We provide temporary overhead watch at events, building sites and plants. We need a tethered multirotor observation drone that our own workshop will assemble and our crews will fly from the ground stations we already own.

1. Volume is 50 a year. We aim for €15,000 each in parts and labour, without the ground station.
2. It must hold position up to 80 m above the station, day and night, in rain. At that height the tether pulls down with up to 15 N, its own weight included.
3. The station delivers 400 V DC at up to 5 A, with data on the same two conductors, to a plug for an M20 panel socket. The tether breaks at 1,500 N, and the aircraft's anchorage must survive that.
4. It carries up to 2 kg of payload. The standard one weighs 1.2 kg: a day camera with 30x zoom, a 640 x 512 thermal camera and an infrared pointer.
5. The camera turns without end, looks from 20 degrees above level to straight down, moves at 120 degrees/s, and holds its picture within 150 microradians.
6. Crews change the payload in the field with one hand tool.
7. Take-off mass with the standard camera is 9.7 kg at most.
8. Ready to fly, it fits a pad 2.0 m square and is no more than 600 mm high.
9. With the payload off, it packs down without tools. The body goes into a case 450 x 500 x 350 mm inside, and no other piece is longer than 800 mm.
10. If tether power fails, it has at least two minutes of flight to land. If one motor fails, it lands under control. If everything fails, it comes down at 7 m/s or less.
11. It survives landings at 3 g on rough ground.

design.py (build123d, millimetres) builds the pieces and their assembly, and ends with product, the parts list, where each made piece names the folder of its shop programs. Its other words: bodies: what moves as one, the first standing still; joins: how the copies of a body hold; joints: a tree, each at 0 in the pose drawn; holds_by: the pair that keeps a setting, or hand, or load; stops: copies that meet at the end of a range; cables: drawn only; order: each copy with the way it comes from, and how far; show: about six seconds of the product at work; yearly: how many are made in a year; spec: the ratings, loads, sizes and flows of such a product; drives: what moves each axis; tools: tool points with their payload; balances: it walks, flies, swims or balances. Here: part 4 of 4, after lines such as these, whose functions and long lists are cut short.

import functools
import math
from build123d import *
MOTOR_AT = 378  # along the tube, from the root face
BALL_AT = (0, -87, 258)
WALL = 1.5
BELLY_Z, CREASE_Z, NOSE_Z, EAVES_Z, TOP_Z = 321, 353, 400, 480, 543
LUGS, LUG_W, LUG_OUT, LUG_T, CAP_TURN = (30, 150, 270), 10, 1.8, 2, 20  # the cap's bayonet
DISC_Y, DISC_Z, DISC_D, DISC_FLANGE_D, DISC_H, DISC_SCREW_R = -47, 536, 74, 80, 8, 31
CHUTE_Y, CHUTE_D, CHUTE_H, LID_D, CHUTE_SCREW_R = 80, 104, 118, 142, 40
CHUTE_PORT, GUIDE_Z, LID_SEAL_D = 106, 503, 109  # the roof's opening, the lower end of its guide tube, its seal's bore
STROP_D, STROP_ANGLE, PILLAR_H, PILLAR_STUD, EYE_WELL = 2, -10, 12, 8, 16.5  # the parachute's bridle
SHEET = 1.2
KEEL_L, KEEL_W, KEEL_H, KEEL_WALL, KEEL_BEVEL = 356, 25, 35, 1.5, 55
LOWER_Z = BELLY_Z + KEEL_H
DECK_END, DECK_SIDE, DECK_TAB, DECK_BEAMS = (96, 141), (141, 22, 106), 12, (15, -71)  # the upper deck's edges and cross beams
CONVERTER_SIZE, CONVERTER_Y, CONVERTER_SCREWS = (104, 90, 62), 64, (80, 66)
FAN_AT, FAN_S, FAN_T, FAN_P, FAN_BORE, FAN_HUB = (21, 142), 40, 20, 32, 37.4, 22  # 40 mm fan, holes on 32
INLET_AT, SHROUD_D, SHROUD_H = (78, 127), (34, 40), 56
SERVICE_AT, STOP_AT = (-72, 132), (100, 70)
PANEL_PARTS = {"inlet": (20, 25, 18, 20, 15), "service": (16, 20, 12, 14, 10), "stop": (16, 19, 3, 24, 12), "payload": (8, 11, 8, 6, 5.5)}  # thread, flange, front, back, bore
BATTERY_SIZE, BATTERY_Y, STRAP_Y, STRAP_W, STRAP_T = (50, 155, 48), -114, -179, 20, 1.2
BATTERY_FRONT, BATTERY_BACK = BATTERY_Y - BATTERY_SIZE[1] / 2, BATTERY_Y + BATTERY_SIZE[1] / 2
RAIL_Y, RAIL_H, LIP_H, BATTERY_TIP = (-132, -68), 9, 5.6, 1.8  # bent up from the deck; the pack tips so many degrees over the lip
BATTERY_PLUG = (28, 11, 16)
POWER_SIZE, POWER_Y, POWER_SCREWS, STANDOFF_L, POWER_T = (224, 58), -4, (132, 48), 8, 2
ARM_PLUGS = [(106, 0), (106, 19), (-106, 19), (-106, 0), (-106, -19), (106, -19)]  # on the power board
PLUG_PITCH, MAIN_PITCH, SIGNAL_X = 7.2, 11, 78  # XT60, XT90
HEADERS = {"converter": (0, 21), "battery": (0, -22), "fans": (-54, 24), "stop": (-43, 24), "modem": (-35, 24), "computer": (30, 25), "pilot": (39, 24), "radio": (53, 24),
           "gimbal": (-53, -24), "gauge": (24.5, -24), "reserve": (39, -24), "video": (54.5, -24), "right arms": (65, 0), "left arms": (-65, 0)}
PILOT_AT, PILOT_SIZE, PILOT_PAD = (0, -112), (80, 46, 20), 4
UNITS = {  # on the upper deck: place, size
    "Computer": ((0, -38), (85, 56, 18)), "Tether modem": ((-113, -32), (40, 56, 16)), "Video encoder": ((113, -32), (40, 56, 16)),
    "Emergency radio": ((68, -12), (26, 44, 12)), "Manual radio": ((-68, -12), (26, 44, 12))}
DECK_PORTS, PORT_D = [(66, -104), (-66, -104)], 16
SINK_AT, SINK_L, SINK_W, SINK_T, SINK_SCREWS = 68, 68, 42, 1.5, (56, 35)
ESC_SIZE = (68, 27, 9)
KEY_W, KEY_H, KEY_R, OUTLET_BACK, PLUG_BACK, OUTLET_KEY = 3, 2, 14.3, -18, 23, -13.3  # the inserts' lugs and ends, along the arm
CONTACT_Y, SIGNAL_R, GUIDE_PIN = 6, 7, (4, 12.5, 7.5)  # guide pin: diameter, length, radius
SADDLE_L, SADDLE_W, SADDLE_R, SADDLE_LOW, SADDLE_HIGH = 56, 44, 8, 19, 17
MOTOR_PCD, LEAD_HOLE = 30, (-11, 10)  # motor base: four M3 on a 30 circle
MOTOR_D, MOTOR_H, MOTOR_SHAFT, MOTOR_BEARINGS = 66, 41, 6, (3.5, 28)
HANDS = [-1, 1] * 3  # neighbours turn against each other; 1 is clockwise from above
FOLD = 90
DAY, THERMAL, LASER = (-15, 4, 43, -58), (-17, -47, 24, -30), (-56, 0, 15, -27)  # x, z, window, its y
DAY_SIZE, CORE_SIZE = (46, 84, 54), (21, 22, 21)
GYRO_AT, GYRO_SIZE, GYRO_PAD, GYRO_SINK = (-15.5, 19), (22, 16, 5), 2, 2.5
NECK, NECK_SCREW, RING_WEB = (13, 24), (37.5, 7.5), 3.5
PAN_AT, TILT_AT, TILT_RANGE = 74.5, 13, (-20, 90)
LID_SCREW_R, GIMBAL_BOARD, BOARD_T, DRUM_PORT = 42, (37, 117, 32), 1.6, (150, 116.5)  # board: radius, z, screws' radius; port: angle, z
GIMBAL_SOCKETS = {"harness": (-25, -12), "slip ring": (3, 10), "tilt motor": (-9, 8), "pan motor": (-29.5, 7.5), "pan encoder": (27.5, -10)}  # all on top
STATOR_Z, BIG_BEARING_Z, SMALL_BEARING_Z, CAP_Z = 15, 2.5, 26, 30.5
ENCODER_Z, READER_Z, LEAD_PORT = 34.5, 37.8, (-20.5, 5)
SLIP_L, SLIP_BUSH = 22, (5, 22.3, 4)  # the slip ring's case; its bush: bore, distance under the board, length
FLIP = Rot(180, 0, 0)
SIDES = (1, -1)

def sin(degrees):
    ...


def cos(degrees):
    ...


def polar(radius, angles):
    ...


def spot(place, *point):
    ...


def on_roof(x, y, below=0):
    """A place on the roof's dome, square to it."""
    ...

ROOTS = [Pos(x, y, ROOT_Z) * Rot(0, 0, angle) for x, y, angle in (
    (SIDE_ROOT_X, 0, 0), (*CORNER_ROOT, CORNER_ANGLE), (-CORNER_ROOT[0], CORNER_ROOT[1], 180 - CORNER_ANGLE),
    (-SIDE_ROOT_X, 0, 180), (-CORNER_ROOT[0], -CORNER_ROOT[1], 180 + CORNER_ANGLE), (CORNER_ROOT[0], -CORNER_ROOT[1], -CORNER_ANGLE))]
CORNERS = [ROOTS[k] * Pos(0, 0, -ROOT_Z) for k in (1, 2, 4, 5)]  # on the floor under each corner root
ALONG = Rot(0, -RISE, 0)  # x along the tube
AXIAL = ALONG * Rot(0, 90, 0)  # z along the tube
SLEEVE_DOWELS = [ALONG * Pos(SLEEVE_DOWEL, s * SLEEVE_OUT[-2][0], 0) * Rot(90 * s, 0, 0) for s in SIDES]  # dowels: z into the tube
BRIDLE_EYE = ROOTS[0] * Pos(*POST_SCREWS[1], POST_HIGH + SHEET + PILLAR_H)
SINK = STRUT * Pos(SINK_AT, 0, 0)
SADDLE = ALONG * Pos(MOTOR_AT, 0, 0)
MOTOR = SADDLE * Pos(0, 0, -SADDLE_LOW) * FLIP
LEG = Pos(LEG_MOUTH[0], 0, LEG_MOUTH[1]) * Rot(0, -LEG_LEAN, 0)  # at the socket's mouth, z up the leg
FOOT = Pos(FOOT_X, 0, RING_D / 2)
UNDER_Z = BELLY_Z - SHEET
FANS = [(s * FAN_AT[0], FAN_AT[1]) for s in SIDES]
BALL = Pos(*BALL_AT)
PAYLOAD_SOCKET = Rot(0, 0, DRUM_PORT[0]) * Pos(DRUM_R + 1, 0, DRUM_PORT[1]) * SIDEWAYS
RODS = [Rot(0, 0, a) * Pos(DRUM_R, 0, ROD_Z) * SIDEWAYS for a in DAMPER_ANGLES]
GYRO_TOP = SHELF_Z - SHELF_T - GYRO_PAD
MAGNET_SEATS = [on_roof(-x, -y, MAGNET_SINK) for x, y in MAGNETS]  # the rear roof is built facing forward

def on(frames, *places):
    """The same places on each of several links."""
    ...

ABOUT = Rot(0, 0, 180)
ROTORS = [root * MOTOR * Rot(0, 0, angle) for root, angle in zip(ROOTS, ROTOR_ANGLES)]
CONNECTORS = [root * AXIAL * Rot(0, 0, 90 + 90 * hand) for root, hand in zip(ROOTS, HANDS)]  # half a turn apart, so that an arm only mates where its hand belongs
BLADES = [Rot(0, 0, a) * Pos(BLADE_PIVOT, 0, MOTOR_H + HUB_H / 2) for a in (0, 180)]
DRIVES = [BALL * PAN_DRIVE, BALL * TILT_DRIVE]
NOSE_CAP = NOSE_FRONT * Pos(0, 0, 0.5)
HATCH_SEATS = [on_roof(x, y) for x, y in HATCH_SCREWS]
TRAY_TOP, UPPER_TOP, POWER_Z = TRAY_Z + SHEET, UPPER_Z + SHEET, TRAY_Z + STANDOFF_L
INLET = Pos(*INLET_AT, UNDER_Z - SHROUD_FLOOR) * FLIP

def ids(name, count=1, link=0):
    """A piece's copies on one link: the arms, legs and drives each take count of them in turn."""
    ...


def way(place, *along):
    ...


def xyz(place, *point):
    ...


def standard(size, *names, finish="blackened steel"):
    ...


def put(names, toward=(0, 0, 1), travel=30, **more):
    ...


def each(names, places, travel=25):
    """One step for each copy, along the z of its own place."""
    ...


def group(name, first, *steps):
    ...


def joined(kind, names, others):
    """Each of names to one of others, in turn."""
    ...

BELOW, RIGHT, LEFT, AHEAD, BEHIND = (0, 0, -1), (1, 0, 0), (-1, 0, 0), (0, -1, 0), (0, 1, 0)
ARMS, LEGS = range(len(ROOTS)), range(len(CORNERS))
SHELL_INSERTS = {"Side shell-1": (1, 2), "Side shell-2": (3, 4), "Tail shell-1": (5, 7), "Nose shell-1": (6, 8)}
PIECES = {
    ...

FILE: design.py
    **standard("INSERT M3x5", "Shell insert", "Hatch insert", "Neck insert", finish="brass"), **standard("INSERT M3x4", "Roof insert", finish="brass"), **standard("INSERT M4x8", "Rod insert", finish="brass"),
    **standard("CLINCH M3", "Tray nut", "Payload nut", "Shroud nut", finish="steel"), **standard("CLINCH M4", "Hoop nut", finish="steel"), **standard("STANDOFF M3x8", "Standoff", finish="steel"),
    **standard("ISO10511 M4", "Damper nut"),
    **standard("ISO4762 M4x35", "Block bolt"), **standard("ISO4762 M3x16", "Clamp screw", "Foot screw"),
    **standard("ISO4762 M2x4", "Slip ring screw"), **standard("ISO4762 M2x6", "Day camera screw", "Gyro screw"), **standard("ISO4762 M2x8", "Reader screw", "Thermal camera screw"),
    **standard("ISO7380 M3x6", "Hatch screw", "Tray screw", "Board screw", "Parachute screw", "Unit screw", "Payload screw", "Shroud screw", finish="steel"),
    **standard("ISO7380 M3x8", "Spacer screw", "Shell screw", "Roof screw", "Motor screw", "Output screw", "Neck screw", "Carrier screw", finish="steel"),
    **standard("ISO7380 M3x10", "Skin screw", "Drive screw", finish="steel"), **standard("ISO7380 M3x10", "Hub screw"),
    **standard("ISO7380 M4x10", "Post screw", "Socket under screw", finish="steel"), **standard("ISO7380 M4x12", "Keel screw", "Socket front screw", finish="steel"),
    **standard("ISO7380 M4x16", "Rod screw", finish="steel"),
    **standard("TAPPING 2.2x6.5", "Antenna screw", "Duct screw", "Pocket screw", "Lid screw", "Gimbal board screw", "Cover screw", "Cradle screw", finish="steel"),
    **standard("TAPPING 2.9x9.5", "Sink screw"), **standard("TAPPING 4.2x16", "Fan screw", finish="steel")}


def blade_ids(k):
    return ids("Clockwise blade" if HANDS[k] > 0 else "Anticlockwise blade", 2, k // 2)


def drive_ids(k, turning):
    """The copies of one camera drive that turn with its shaft, or those that stay with its housing."""
    if turning:
        return [f"{name}-{k + 1}" for name in ("Drive shaft", "Torque rotor", "Output bearing inner ring", "Tail bearing inner ring", "Encoder ring")] + ids("Output screw", 4, k)
    return [*(f"{name}-{k + 1}" for name in ("Drive housing", "Drive cap", "Lead bush", "Torque stator", "Output bearing outer ring", "Tail bearing outer ring", "Wave washer", "Encoder reader")),
            *ids("Reader screw", 2, k), *ids("Drive screw", 4, k)]


def drive_steps(k):
    one, back, out = lambda name: f"{name}-{k + 1}", way(DRIVES[k]), way(DRIVES[k], 0, 0, -1)
    return [
        group(f"shaft {k + 1}", one("Drive shaft"), put([one("Output bearing inner ring"), one("Output bearing outer ring")], out), put(one("Torque rotor"), back, 40),
              put([one("Tail bearing inner ring"), one("Tail bearing outer ring")], back)),
        group(f"drive {k + 1}", one("Drive housing"), put(f"@shaft {k + 1}", back, 50), put(one("Torque stator"), back, 40), put(one("Wave washer"), back), put(one("Drive cap"), back),
              put(one("Lead bush"), back), put(one("Encoder ring"), back), put(one("Encoder reader"), back), put(ids("Reader screw", 2, k), back))]


def arm_steps(k):
    one, root = lambda name: f"{name}-{k + 1}", ROOTS[k]
    out, back, up, down, under = way(root * AXIAL), way(root * AXIAL, 0, 0, -1), way(root * SADDLE), way(root * MOTOR), way(root * SINK, 0, 0, -1)
    return [
        group(f"sleeve {k + 1}", one("Arm sleeve"), put(one("Arm plug"), back), put(one("Arm seal"), back), put(one("Arm collar"), out, 70)),
        group(f"controller {k + 1}", one("Heat sink"), put(one("Speed controller"), way(root * SINK))),
        group(f"motor {k + 1}", [one("Motor base"), one("Motor stator"), one("Motor bell"), *ids("Motor bearing", 2, k)], put(one("Saddle"), up), put(ids("Motor screw", 4, k), up), put(one("Saddle dowel"), up)),
        group(f"truss {k + 1}", one("Truss"), put(one("Peg"), back), put(f"@controller {k + 1}", under), put(ids("Sink screw", 4, k), under)),
        group(f"arm {k + 1}", one("Arm tube"), put(f"@truss {k + 1}", back, 200), put(one("Truss dowel"), down), put(f"@sleeve {k + 1}", back, 60),
              *(put(name, way(root * dowel, 0, 0, -1)) for name, dowel in zip(ids("Sleeve dowel", 2, k), SLEEVE_DOWELS)),
              put(f"@motor {k + 1}", down), put(one("Saddle cap"), up), put(ids("Clamp screw", 4, k), up),
              put(one("Guard tip"), out, 60), put([one("Propeller hub"), *blade_ids(k)], down), put(ids("Hub screw", 2, k), down)),
        put(f"@arm {k + 1}", out, 40)]


def root_steps(k):
    one, root = lambda name: f"{name}-{k + 1}", ROOTS[k]
    out = way(root * AXIAL)
    return [put(ids("Skin screw", 2, k), way(root, 1, 0, 0)), put(one("Arm socket"), out), put(one("Collar ring"), out, 40),
            put(one("Arm outlet"), way(root * AXIAL, 0, 0, -1)), put(one("Outlet carrier"), way(root * AXIAL, 0, 0, -1), 15), put(ids("Carrier screw", 2, k), way(root, -1, 0, 0), 15)]


def leg_steps(k):
    one, corner_ = lambda name: f"{name}-{k + 1}", CORNERS[k]
    return [
        group(f"leg {k + 1}", one("Foot"), put(one("Foot ring"), way(corner_, 0, 1, 0), 55), put(one("Foot bar"), way(corner_, 0, 1, 0), 55), put(ids("Foot screw", 2, k)),
              put(one("Leg tube"), way(corner_ * LEG), 45), put(one("Snap button"), way(corner_ * LEG), 55)),
        put(f"@leg {k + 1}", way(corner_ * LEG, 0, 0, -1), 45)]


def shell_steps(name, toward, *steps):
    return [group(name.lower(), name, put([f"Shell insert-{n}" for n in SHELL_INSERTS[name]], BELOW), *steps), put(f"@{name.lower()}", toward, 120)]


# The power board is plugged up from above while the upper deck is still off; for service, roof and upper deck lift off with the shells in place.
# Leads are laid as their ends go in, and an arm's collar is screwed up after the arm is pushed home; neither is a step here
ORDER = [
    {"put": ["Lower deck-1"]},
    put(ids("Spacer", 6)), put(ids("Spacer screw", 6), BELOW), put(ids("Root post", 6)), put("Air duct-1"), put(ids("Duct screw", 2), BELOW),
    group("keel", "Keel-1", put("Keel sleeve-1", RIGHT, KEEL_L / 2 + 10)), put("@keel", BELOW, 40), put(ids("Keel screw", 4), BELOW),
    put(ids("Leg block", 4), BELOW), put(ids("Block bolt", 8), BELOW, 50),
    *drive_steps(0), *drive_steps(1),
    group("cameras", "Cradle-1", put("Ball seal-1", RIGHT), put("Lead seal-1", LEFT, 15), put("@drive 2", RIGHT, 40), put(ids("Output screw", 4, 1), LEFT, 15), put("Thermal camera-1", BELOW), put(ids("Thermal camera screw", 2)),
          put("Gyro-1", BELOW), put(ids("Gyro screw", 2)), put("Day camera-1", LEFT, 60), put(ids("Day camera screw", 2), BELOW)),
    group("yoke", "Yoke-1", put(ids("Neck insert", 2))),
    group("pan drive", "Pan ring-1", put("@drive 1"), put(ids("Output screw", 4), BELOW), put("Slip ring bush-1")),
    group("drum", "Pan drum-1", *each(ids("Rod insert", 3), RODS), put("Payload socket-1", way(PAYLOAD_SOCKET))),
    group("gimbal board", "Gimbal board-1", put(["Slip ring case-1", "Slip ring rotor-1"], BELOW), put(ids("Slip ring screw", 2))),
    group("gimbal", "Camera ball-1", put("Laser pointer-1", AHEAD, 60), put(["Day window-1", "Thermal window-1", "Laser window-1"], AHEAD, 50),
          {"put": ["@cameras"], "path": [[6, 0, 0], [0, 0, 8], [90, 0, 0]]}, put(ids("Cradle screw", 3), RIGHT),
          put("@yoke", RIGHT, 40), put(ids("Drive screw", 4, 1), RIGHT), put("Yoke cover-1", RIGHT), put(ids("Cover screw", 6), RIGHT),
          put("@pan drive"), put(ids("Neck screw", 2)), put("@drum", travel=45), put(ids("Drive screw", 4)), put("@gimbal board", travel=40), put(ids("Gimbal board screw", 4)),
          put("Drum lid-1"), put(ids("Lid screw", 3))),
    group("converter", "Converter tray-1", put("Converter-1"), put(ids("Tray screw", 4), BELOW)),
    *(group(f"damper {n}", f"Damper-{n}", put(f"Damper post-{n}")) for n in (1, 2, 3)),
    group("payload", "Payload plate-1", put("@gimbal", BELOW, 80), *each(ids("Damper rod", 3), RODS), *(put(f"@damper {n}", travel=55) for n in (1, 2, 3)),
          put(ids("Damper nut", 3), BELOW), *each(ids("Rod screw", 3), RODS)),
    group("inlet", "Tether shroud-1", put("Tether socket nut-1", travel=45), put("Tether socket-1", BELOW, 45)),
    group("belly", "Belly plate-1", put(ids("Tray nut", 4) + ids("Hoop nut", 2) + ids("Payload nut", 6) + ids("Shroud nut", 2)), put("Grommet-3"), put("@converter", BELOW, 75), put(ids("Tray screw", 4, 1), BELOW),
          put(ids("Fan", 2)), put("Fan guard-1", BELOW), put(ids("Fan screw", 4), BELOW), put("@inlet", BELOW), put(ids("Shroud screw", 2), BELOW, 60),
          put(["Service socket-1", "Stop button-1"], BELOW), put(ids("Panel nut", 2))),
    put("@belly", BELOW, 80), put("Eye spacer-1", BELOW), put("Tether eye-1", BELOW, 80), put("Eye washer-1"), put("Eye nut-1"),
    *shell_steps("Side shell-1", RIGHT, put(ids("Roof insert", 4))), *shell_steps("Side shell-2", LEFT, put(ids("Roof insert", 4, 1))), put(ids("Shell screw", 4), BELOW),
    *(step for k in ARMS for step in root_steps(k)),
    group("equipment", "Equipment deck-1", put(ids("Standoff", 4), BELOW), put("Battery pocket-1"), put(ids("Pocket screw", 2), BELOW), put("Parachute-1"), put(ids("Parachute screw", 4), BELOW)),
    put("@equipment", travel=100), put(ids("Spacer screw", 6, 1)), put("Power board-1", travel=120), put(ids("Board screw", 4)),
    *shell_steps("Nose shell-1", AHEAD), *shell_steps("Tail shell-1", BEHIND), put(ids("Shell screw", 4, 1), BELOW),
    group("avionics", "Upper deck-1", put(ids("Grommet", 2)), put([f"{name}-1" for name in UNITS]), put(ids("Unit screw", 10), BELOW), put("Autopilot pad-1"), put("Autopilot-1")),
    put("@avionics", travel=50), put(ids("Post screw", 10)), put(ids("Bridle pillar", 2)),
    *(step for k in LEGS for step in (put(f"Leg socket-{k + 1}", way(CORNERS[k], 1, 0, 0), 50), put(ids("Socket front screw", 2, k), way(CORNERS[k], 1, 0, 0)), put(ids("Socket under screw", 2, k), BELOW))),
    group("front roof", "Front roof-1", *each(ids("Hatch insert", 6), HATCH_SEATS), put("Hatch gasket-1"), put("Satellite antenna-1"), put("Antenna cover-1"), put(ids("Antenna screw", 3), BELOW)),
    group("rear roof", "Rear roof-1", *each(ids("Magnet", 3), on([ABOUT], *MAGNET_SEATS)), put("Lid gasket-1")),
    group("lid", "Parachute lid-1", *each(ids("Magnet", 3, 1), [ABOUT * seat * FLIP for seat in MAGNET_SEATS])),
    group("roof", "Shoulder-1", put("@front roof", LEFT), put("@rear roof", LEFT), put("Shoulder-2", LEFT)),
    put("@roof", travel=40), put(ids("Roof screw", 8)), put(ids("Bridle eye", 2)), put("@lid"), put("Hatch-1"), *each(ids("Hatch screw", 6), HATCH_SEATS),
    put("Battery-1", (0, -cos(BATTERY_TIP), sin(BATTERY_TIP)), 180, turn={"at": [0, BATTERY_BACK, TRAY_TOP + BATTERY_SIZE[2] / 2], "axis": list(LEFT), "angle": BATTERY_TIP}),
    {"put": ["Battery strap-1"], "in_place": "wound"},
    group("cap", "Nose cap-1", put("Cap seal-1", BEHIND)), put("@cap", AHEAD, turn={"at": xyz(NOSE_CAP), "axis": list(AHEAD), "angle": CAP_TURN}),
    *(step for k in LEGS for step in leg_steps(k)), *(step for k in ARMS for step in arm_steps(k)),
    put("@payload", BELOW, 80), put(ids("Payload screw", 6), BELOW), put("Hoop-1", BELOW, 160), put(ids("Hoop clamp", 2), BELOW), put(ids("Thumb screw", 2), BELOW)]

# Screws into metal, and the arm sockets, go in with thread-locker, which is not listed
JOINS = [
    *joined("glue", ids("Peg", 6), ids("Truss", 6)), *joined("glue", ids("Speed controller", 6), ids("Heat sink", 6)),
    *(pair for name in ("Truss", "Arm sleeve", "Guard tip") for pair in joined("glue", ids(name, 6), ids("Arm tube", 6))),
    *joined("glue", ids("Truss dowel", 6), ids("Truss", 6)), *joined("glue", ids("Sleeve dowel", 12), ids("Arm sleeve", 6)), *joined("glue", ids("Saddle dowel", 6), ids("Saddle", 6)),
    *joined("glue", ids("Arm plug", 6), ids("Arm sleeve", 6)),
    *joined("clamp", ids("Saddle", 6), ids("Arm tube", 6)), *joined("clamp", ids("Saddle cap", 6), ids("Arm tube", 6)),
    # A leg's button has no ramp: it is pressed in by thumb as the leg goes in or out
    *joined("glue", ids("Leg tube", 4), ids("Foot", 4)), *joined("snap", ids("Snap button", 4), ids("Leg socket", 4)),
    ["Front roof-1", "Rear roof-1", "glue"], ["Hatch gasket-1", "Front roof-1", "glue"], ["Lid gasket-1", "Rear roof-1", "glue"], ["Cap seal-1", "Nose cap-1", "glue"], ["Keel sleeve-1", "Keel-1", "glue"],
    ["Nose cap-1", "Nose shell-1", "snap"], ["Payload socket-1", "Pan drum-1", "glue"],
    *([roof, shoulder, "glue"] for roof in ("Front roof-1", "Rear roof-1") for shoulder in ids("Shoulder", 2)),
    *joined("glue", ids("Magnet", 6), ["Rear roof-1", "Parachute lid-1"]), *joined("magnet", ids("Magnet", 3, 1), ids("Magnet", 3)),
    ["Satellite antenna-1", "Front roof-1", "glue"], ["Autopilot pad-1", "Upper deck-1", "glue"], ["Autopilot-1", "Autopilot pad-1", "glue"],
    *joined("press", ids("Tray nut", 4) + ids("Hoop nut", 2) + ids("Payload nut", 6) + ids("Shroud nut", 2), "Belly plate-1"), *joined("press", ids("Standoff", 4), "Equipment deck-1"),
    ["Battery strap-1", "Battery-1", "tie"], ["Battery strap-1", "Equipment deck-1", "tie"],
    # The knurled inserts are melted in, not pressed cold
    *([f"Shell insert-{n}", shell, "press"] for shell, numbers in SHELL_INSERTS.items() for n in numbers), *joined("press", ids("Roof insert", 8), ids("Side shell", 2)),
    *joined("press", ids("Hatch insert", 6), "Front roof-1"), *joined("press", ids("Neck insert", 2), "Yoke-1"), *joined("press", ids("Rod insert", 3), "Pan drum-1"),
    *joined("glue", ["Day window-1", "Thermal window-1", "Laser window-1", "Laser pointer-1"], "Camera ball-1"),
    *joined("glue", ids("Torque stator", 2), ids("Drive housing", 2)), *joined("glue", ids("Output bearing outer ring", 2), ids("Drive housing", 2)),
    *joined("glue", ids("Lead bush", 2), ids("Drive cap", 2)),
    *(pair for name in ("Torque rotor", "Encoder ring", "Output bearing inner ring", "Tail bearing inner ring") for pair in joined("glue", ids(name, 2), ids("Drive shaft", 2))),
    ["Lead seal-1", "Cradle-1", "press"], ["Slip ring bush-1", "Drive shaft-1", "press"], ["Slip ring rotor-1", "Slip ring bush-1", "press"]]


def lead(d, colour, points, place=Pos(), body="airframe", end_on=None):
    """A lead in straight runs between the points, bent to a radius of 3.3 diameters."""
    points = [spot(place, *p) for p in points]
    runs = [(b - a).normalized() for a, b in zip(points, points[1:])]
    stations = [(points[0], runs[0])]
    for point, before, after in zip(points[1:], runs, runs[1:]):
        reach = max(3.3 * d * math.tan(math.radians(before.get_angle(after)) / 2), d)
        stations += [(point - before * reach, before), (point + after * reach, after)]
    through = [[body, [round(v, 2) for v in p], [round(v, 4) for v in run]] for p, run in (*stations, (points[-1], runs[-1]))]
    through[-1][0] = end_on or body
    return {"d": d, "finish": f"{colour} rubber", "through": through}


def from_board(pad, z, shift=(0, 0)):
    """The start of a lead that rises from the power board to z."""
    x, y = pad[0] + shift[0], pad[1] + shift[1] + POWER_Y
    return [(x, y, POWER_Z + POWER_T), (x, y, z)]


def through_deck(port, shift, low, high):
    x, y = DECK_PORTS[port][0] + shift[0], DECK_PORTS[port][1] + shift[1]
    return [(x, y, low), (x, y, high)]


def socket(name, side, along=0, out=-1.5):
    """A point before the sockets on one side of an avionics unit."""
    (x, y), size = UNITS.get(name, (PILOT_AT, PILOT_SIZE))
    z = UPPER_TOP + size[2] / 2 + PILOT_PAD * (name not in UNITS)
    return (x + side[0] * (size[0] / 2 + out) + along * abs(side[1]), y + side[1] * (size[1] / 2 + out) + along * abs(side[0]), z)


def into(name, side, along=0, run=12):
    return [socket(name, side, along, run), socket(name, side, along)]


def arm_leads(k):
    """Each lead ends on its contact as the insert carries it, so plus is the same pin on every arm and in every socket."""
    root, (x, y) = ROOTS[k], ARM_PLUGS[k]
    order = -1 if y > 0 else 1  # the farther lead passes over the nearer
    tube, on_sink = root * ALONG, lambda *p: tuple(spot(ALONG.inverse() * SINK, *p))
    contact = lambda *p: tuple(spot(tube.inverse() * CONNECTORS[k], *p))[1:]
    behind = lambda across, up, run=20: [tuple(spot(tube, back, across, up)) for back in (OUTLET_BACK - run, OUTLET_BACK)]
    top, poles, signal = SINK_T + ESC_SIZE[2], [contact(0, s * CONTACT_Y)[0] for s in SIDES], contact(-SIGNAL_R, 0)[1]
    return [
        *(lead(4, colour, from_board((x, y + s * PLUG_PITCH / 2), 426 + 4 * s * order) + behind(across, 0, 16 - 4 * s * order)) for s, colour, across in zip(SIDES, POLES, poles)),
        lead(2, "white", from_board((math.copysign(SIGNAL_X, x), y), 442) + behind(0, signal, 10)),
        *(lead(4, colour, [(PLUG_BACK, across, 0), (34, across, 0), (55, math.copysign(2.2, across), 0), (76, math.copysign(2.2, across), 0), on_sink(22, math.copysign(2.2, across), top)], tube)
          for colour, across in zip(POLES, poles)),
        lead(2, "white", [(PLUG_BACK, 0, signal), (30, 0, signal), (46, 0, 7), (84, 0, 7), on_sink(27, 0, top)], tube),
        *(lead(3, "black", [on_sink(ESC_SIZE[0] / 2 + 16, 9 * n, SINK_T + 3.5), on_sink(57, 9 * n, SINK_T + 3.5), (131, 3.1 * n, -18), (146, 3.1 * n, 0), (MOTOR_AT + LEAD_HOLE[0], 3.1 * n, 0),
                            (MOTOR_AT + LEAD_HOLE[0], 3.1 * n, -SADDLE_LOW)], tube) for n in (-1, 0, 1))]

def gimbal_leads():
    board, top, under, gap = GIMBAL_BOARD[1], GIMBAL_BOARD[1] + BOARD_T + 1.5, GIMBAL_BOARD[1] - 2.2, GIMBAL_BOARD[0] + 3.5
    down = lambda y: [(0, y, board - SLIP_BUSH[1] - SLIP_BUSH[2]), (0, y, PAN_AT - 1.3), (NECK_SCREW[0] - 1, y, PAN_AT - 1.3), (NECK_SCREW[0] - 1, y, 38), (54.5, y, 38)]
    winding, (harness, motor, encoder, ring) = STATOR_Z + 12, (GIMBAL_SOCKETS[name] for name in ("harness", "pan motor", "pan encoder", "slip ring"))
    round_edge = lambda x, y: [(math.copysign(math.sqrt(gap ** 2 - y * y), x), y, z) for z in (under, top)] + [(x, y, top)]
    port, back = lambda out: tuple(spot(BALL * PAYLOAD_SOCKET, 0, 0, out)), PANEL_PARTS["payload"][3]
    return [
        # The harness has a loop of slack, so that the camera can be lowered to its plug
        lead(3, "black", [port(1.5), port(32), (-104, -62, 376), (-104, -112, 376), (-84, -112, 440), (-53, -70, 440), *reversed(from_board(HEADERS["gimbal"], 440))]),
        *(lead(0.8, colour, [tuple(spot(PAYLOAD_SOCKET, 0, 0.9 * n, -back)), *((x, y, z) for (x, y), z in zip(polar(gap - 1 + 0.9 * n, (DRUM_PORT[0] + 3, 165, 180, 195)), (DRUM_PORT[1], 122, 122, top))),
                             (harness[0], harness[1] - 1.5 * n, top)], BALL) for n, colour in zip((-1, 0, 1), (*POLES, "grey"))),  # the grey one is a ribbon
        # The pan drive's leads come up round the board's edge
        *(lead(0.8, "black", [(LEAD_PORT[0], 0.9 * n, PAN_AT + winding), (LEAD_PORT[0], 0.9 * n, under), (-29, motor[1] + 0.9 * n, under), *round_edge(motor[0], motor[1] + 0.9 * n)], BALL) for n in (-1, 0, 1)),
        lead(0.8, "grey", [(18, encoder[1], PAN_AT + READER_Z + 0.6), (28, encoder[1], under), *round_edge(*encoder)], BALL),  # a ribbon
        lead(0.8, "grey", [(0, 0, board), (0, 0, board + 5.1), (*ring, board + 5.1), (*ring, board + BOARD_T)], BALL),  # a ribbon, which forks to the tilt motor's socket
        *(lead(0.8, "black", [*down(0.9 * n - 1.65), (57, 0.9 * n, -LEAD_PORT[0]), (TILT_AT + winding, 0.9 * n, -LEAD_PORT[0])], BALL, "yoke") for n in (-1, 0, 1)),
        lead(1.2, "grey", [*down(1.9), (58, 8, 14), (TILT_AT + READER_Z + 1.2, 8, 14)], BALL, "yoke"),
        lead(1.2, "white", [*down(0.5), (61, 0, 20), (61, 0, 0), (DAY[0] + DAY_SIZE[0] / 2, 0, 0)], BALL, "yoke", "ball"),
        lead(1.5, "grey", [(DAY[0], DAY_SIZE[1] / 2, -10), (DAY[0], 50, -10), (DAY[0], 48, -30), (THERMAL[0], 28, THERMAL[1]), (THERMAL[0], 10, THERMAL[1])], BALL, "ball"),
        lead(1.5, "grey", [(-8, DAY_SIZE[1] / 2, -10), (-8, 50, -10), (-8, 48, GYRO_TOP - 2.5), (-8, GYRO_AT[1] + GYRO_SIZE[1] / 2, GYRO_TOP - 2.5)], BALL, "ball"),
        lead(1.5, "grey", [(LASER[0], 0, 0), (LASER[0], 12, 0), (DAY[0] - DAY_SIZE[0] / 2, 12, 0)], BALL, "ball")]


def strop(s):
    """One leg of the parachute's bridle. It lies on the roof under tear-off tape, and passes under the lid to the can"""
    over = lambda r, below: tuple(on_roof(r * cos(STROP_ANGLE), CHUTE_Y + r * sin(STROP_ANGLE), below).position)
    (x, y, z), sunk, (mouth_x, mouth_y, _) = BRIDLE_EYE.position, WALL + STROP_D / 2 + 0.2, over(CHUTE_D / 2 - 7, 0)
    points = [(x - 3, s * y, z + 13), *STROP_WAY, over(LID_D / 2 + 8, -1.4), over(LID_D / 2 + 1.5, sunk), over(CHUTE_PORT / 2 + 5, sunk), over(CHUTE_D / 2 - 7, sunk), (mouth_x, mouth_y, TRAY_TOP + CHUTE_H)]
    return {**lead(STROP_D, "grey", [(s * x, y, z) for x, y, z in points]), "finish": "#b3b6bb fabric"}


POLES, MID_Z, HIGH_Z, PILOT_Z = ("red", "black"), LOWER_Z + 15, UPPER_TOP + 22, UPPER_TOP + PILOT_PAD + PILOT_SIZE[2] / 2
STROP_WAY = [(157, -2, 514.5), (149, 2, 525), (141, 8, 532), (130, 19, 531.5), (106, 43, 526.5)]
BATTERY_PLUG_Y, CONVERTER_X, WINDOW_Y = BATTERY_FRONT - BATTERY_PLUG[1] / 2, CONVERTER_SIZE[0] / 2, DECK_BEAMS[0] + 8
BATTERY_PLUG_Z = TRAY_TOP + BATTERY_SIZE[2] / 2

# Supply rails
#   400 V 5 A     tether socket -> converter, floating and double-insulated, with no earth core; the converter holds the fuse
#                 and hands the tether's data to the modem on a coaxial lead
#   25 V 80 A     converter -> power board. What the rotors draw beyond that (the battery's socket bears 300 A for 10 s, so
#                 the autopilot holds the sum to 300 A), and two minutes of flight without the tether, come from the battery through an ideal diode
#   24 V 2.5 A    power board's charger -> battery, watched by the pack's thermistor. The autopilot reads the pack's gauge and the volts of bus and
#                 pack: it refuses to start on a flat or unplugged pack, and lands when the bus falls to the pack's level
#   25 V 60 A     power board -> a 60 A fuse for each arm -> outlet -> plug -> controller -> three phases to its motor; nothing else lies in series.
#                 Command and telemetry run autopilot <-> power board <-> outlet <-> the controller's isolated port, a line of each for each arm
#   25 V 2 A      power board, fused -> payload socket -> gimbal board -> pan motor, and over the slip ring to the tilt motor; the gimbal board
#                 makes 3.3 V for both encoders and 12 V for the day camera, which passes it and the CAN bus on to gyro, thermal camera and laser
#   12 V 2 A      power board, from its own fuse -> each fan, modem and video encoder (with the gimbal's video), each behind a resetting fuse
#   5 V 3 A       power board, from its own fuse -> the autopilot's first input, and the computer behind a resetting fuse; the autopilot feeds
#                 the manual radio, the satellite receiver and the parachute's trigger
#   5 V 1 A       straight from the battery, by a fuse and regulator of its own -> the autopilot's second input and the emergency radio
# Stop: a closed contact shorts all six commands on the power board, and the controllers stop their motors whatever the autopilot does. The ground
# station's stop closes it through the emergency radio, from outside the rotors; the belly's button latches it before the crew works on the aircraft.
# No lost rail or open lead can trip it in flight.
CABLES = [
    lead(5, "orange", [tuple(spot(INLET, 0, 0, -PANEL_PARTS["inlet"][3])), (*INLET_AT, MID_Z), (84, 80, MID_Z), (CONVERTER_X, 80, MID_Z)]),
    *(lead(6, colour, [(CONVERTER_X, y, MID_Z), (x, y, MID_Z), (x, y, z), (48, 14, z), *reversed(from_board(HEADERS["converter"], z, (s * MAIN_PITCH / 2, 0)))])
      for s, colour, x, y, z in zip(SIDES, POLES, (80, 73), (40, 50), (440, 448))),
    *(lead(6.5, colour, [(s * MAIN_PITCH / 2, BATTERY_PLUG_Y, BATTERY_PLUG_Z), (s * MAIN_PITCH / 2, BATTERY_PLUG_Y, 452), *reversed(from_board(HEADERS["battery"], 452, (s * MAIN_PITCH / 2, 0)))])
      for s, colour in zip(SIDES, POLES)),
    lead(2, "grey", [(12, BATTERY_PLUG_Y, BATTERY_PLUG_Z), (12, BATTERY_PLUG_Y, 446), *reversed(from_board(HEADERS["gauge"], 446))]),
    *(lead(2, "red", [(x + s * FAN_S / 2, y, BELLY_Z + FAN_T - 3), (s * 52, y, BELLY_Z + FAN_T - 3), (s * 52, y, z), *round_duct, (-80, 112, z), (-80, 50 + 2 * s, z), (-80, 50 + 2 * s, z + 50),
                      *reversed(from_board(HEADERS["fans"], z + 50, (2 * s, 0)))])
      for s, (x, y), z, round_duct in zip(SIDES, FANS, (MID_Z + 3, MID_Z), ([(52, 166, MID_Z + 3), (-56, 166, MID_Z + 3), (-56, 120, MID_Z + 3)], [(-52, 120, MID_Z)]))),
    lead(3, "yellow", [(*STOP_AT, UNDER_Z + PANEL_PARTS["stop"][3]), (*STOP_AT, 456), (44, 8, 456), *reversed(from_board(HEADERS["stop"], 456))]),
    lead(4, "blue", [(*SERVICE_AT, UNDER_Z + PANEL_PARTS["service"][3]), (*SERVICE_AT, 440), (-66, 36, 448), (-66, 36, HIGH_Z + 4), *into("Computer", BEHIND, -24, 28)]),
    lead(3, "black", [(-CONVERTER_X, 62, MID_Z - 5), (-108, 62, MID_Z - 5), (-108, 40, UPPER_TOP + 8), *into("Tether modem", BEHIND, 5, 14)]),
    lead(3, "red", [*from_board(HEADERS["modem"], 434), (-50, 10, 440), (-117, WINDOW_Y, 452), (-117, WINDOW_Y, UPPER_TOP + 8), *into("Tether modem", BEHIND, -4, 8)]),
    lead(3, "red", [*from_board(HEADERS["computer"], 420), (30, WINDOW_Y + 4, 470), (30, WINDOW_Y + 4, UPPER_TOP + 9), *into("Computer", BEHIND, 24, 12)]),
    lead(2, "yellow", [*from_board(HEADERS["radio"], 424), (68, WINDOW_Y + 4, 432), (68, WINDOW_Y + 4, UPPER_TOP + 6), socket("Emergency radio", BEHIND)]),
    lead(3, "red", [*from_board(HEADERS["reserve"], 440), *through_deck(0, (-3, 0), 440, PILOT_Z), socket("Autopilot", RIGHT, 8)]),
    lead(3, "red", [*from_board(HEADERS["pilot"], 432), (56, -60, 446), *through_deck(0, (-0.5, 3.5), 446, PILOT_Z), socket("Autopilot", RIGHT, 12)]),
    *(lead(3, "white", [*from_board(HEADERS[name], 426), *through_deck(n, (-s, -3.5), 426, PILOT_Z), socket("Autopilot", (s, 0), 2)]) for n, (s, name) in enumerate(zip(SIDES, ("right arms", "left arms")))),
    lead(3, "red", [*from_board(HEADERS["video"], 434), *through_deck(0, (3, 0), 434, HIGH_Z), *into("Video encoder", AHEAD, 0, 20)]),
    *(lead(1.5, colour, [(CHUTE_D / 2 - 3, CHUTE_Y, 496), (60, CHUTE_Y, 496), (49, 10, 496), (49, -70, 496), *into("Autopilot", BEHIND, 22, 9)], Pos(0, 0, 0.9 * s)) for s, colour in zip(SIDES, POLES)),
    lead(3, "blue", [socket("Computer", LEFT, -4), socket("Tether modem", RIGHT, -10)]), lead(3, "blue", [socket("Computer", RIGHT, -4), socket("Video encoder", LEFT, -10)]),
    lead(2, "grey", [socket("Computer", AHEAD), socket("Autopilot", BEHIND)]),
    lead(2, "grey", [(0, DISC_Y, DISC_Z), (0, DISC_Y, 510), (0, PILOT_AT[1] + 12, 510), (0, PILOT_AT[1] + 12, UPPER_TOP + PILOT_PAD + PILOT_SIZE[2])]),
    *(lead(2, "grey", [*reversed(into("Autopilot", BEHIND, s * 28, 8)), (s * 68, -70, 490), (s * 68, -46, 490), socket(name, AHEAD)]) for s, name in zip(SIDES, ("Emergency radio", "Manual radio"))),
    # The bridle is 2 mm Dyneema of 4 kN. The line through its two eyes passes over the centre of mass, so the aircraft sinks level, on to its legs
    *(strop(s) for s in SIDES),
    # The arm leads are bedded in silicone where they pass the tubes' slots and the saddles
    *gimbal_leads(), *(cable for k in ARMS for cable in arm_leads(k))]

# Rated loads: a rotor's full thrust, a landing at 3 g, all that the rotors can pull on the tether, the parachute's opening at 15 m/s, and a knock on the camera.
# Eye, keel and side posts also bear the tether's breaking load of 1500 N.
LOADS = [
    *({"on": f"Saddle-{k + 1}", "newtons": 70, "way": way(ROOTS[k] * SADDLE), "at": xyz(ROOTS[k] * SADDLE)} for k in (0, 1)),
    {"on": "Foot-1", "newtons": 85, "way": [0, 0, 1], "at": xyz(CORNERS[0] * FOOT)},
    {"on": "Tether eye-1", "newtons": 310, "way": list(BELOW)},
    {"on": "Bridle eye-1", "newtons": 550, "way": way(Rot(0, -15, 0))},
    {"on": "Camera ball-1", "newtons": 50, "way": list(RIGHT), "at": list(BALL_AT)}]

SPIN = lambda turns: {f"rotor {k + 1}": HANDS[k] * 360 * turns for k in ARMS}

product = {
    "name": "Tethered six-rotor observation drone",
    "yearly": 50,
    "pieces": PIECES,
    "bodies": {
        "airframe": ["Lower deck-1"],
        **{f"rotor {k + 1}": [f"Motor bell-{k + 1}", f"Propeller hub-{k + 1}", *ids("Hub screw", 2, k)] for k in ARMS},
        **{f"blade {k + 1}{side}": [name] for k in ARMS for side, name in zip("ab", blade_ids(k))},
        "yoke": ["Pan ring-1", "Yoke-1", "Yoke cover-1", "Slip ring rotor-1", "Slip ring bush-1", *ids("Neck insert", 2), *ids("Neck screw", 2), *ids("Cover screw", 6), *drive_ids(0, True), *drive_ids(1, False)],
        "ball": ["Camera ball-1", "Cradle-1", "Ball seal-1", "Lead seal-1", "Day camera-1", "Thermal camera-1", "Gyro-1", "Laser pointer-1", "Day window-1", "Thermal window-1", "Laser window-1",
                 *ids("Cradle screw", 3), *ids("Day camera screw", 2), *ids("Thermal camera screw", 2), *ids("Gyro screw", 2), *drive_ids(1, True)]},
    "joins": JOINS,
    "joints": [
        *({"name": f"rotor {k + 1}", "type": "hinge", "on": "airframe", "moves": f"rotor {k + 1}", "at": xyz(ROTORS[k], 0, 0, MOTOR_H / 2), "axis": way(ROTORS[k])} for k in ARMS),
        *({"name": f"fold {k + 1}{side}", "type": "hinge", "on": f"rotor {k + 1}", "moves": f"blade {k + 1}{side}", "at": xyz(ROTORS[k] * pivot), "axis": way(ROTORS[k]),
           "range": [-FOLD, FOLD], "holds_by": [f"Propeller hub-{k + 1}", name]} for k in ARMS for side, name, pivot in zip("ab", blade_ids(k), BLADES)),
        {"name": "pan", "type": "hinge", "on": "airframe", "moves": "yoke", "at": xyz(DRIVES[0]), "axis": [0, 0, 1]},
        {"name": "tilt", "type": "hinge", "on": "yoke", "moves": "ball", "at": list(BALL_AT), "axis": [1, 0, 0], "range": list(TILT_RANGE)}],
    "stops": [{"joint": f"fold {k + 1}{side}", "at": s * FOLD, "between": [name, f"Propeller hub-{k + 1}"]} for k in ARMS for side, name in zip("ab", blade_ids(k)) for s in SIDES],
    "drives": [
        *({"joint": f"rotor {k + 1}", "by": [f"Motor stator-{k + 1}", f"Motor bell-{k + 1}"], "rated": 1.27, "peak": 1.9, "speed": 6660 * 6} for k in ARMS),
        *({"joint": joint, "by": [f"Torque stator-{n}", f"Torque rotor-{n}"], "rated": 0.25, "peak": 0.55, "speed": 120} for n, joint in ((1, "pan"), (2, "tilt")))],
    # The payload is the camera, which hangs on the payload plate's dampers
    "tools": [{"on": "Payload plate-1", "at": [0, BALL_AT[1], UNDER_Z - SHEET], "payload_kg": 2}],
    "balances": True,
    "cables": CABLES,
    "order": ORDER,
    "show": [
        {"move": {**SPIN(1), "pan": -60, "tilt": 35}, "seconds": 1.5},
        {"move": {**SPIN(4), "pan": 90, "tilt": 60}, "seconds": 2, "steady": True},
        {"move": {**SPIN(6), "pan": 200, "tilt": 90}, "seconds": 1.3, "steady": True},
        {"move": {**SPIN(8), "pan": 360, "tilt": 0}, "seconds": 1.5, "steady": True}],
    "spec": {"size": [1750, None, 550], "grams": 9700, "loads": LOADS}}
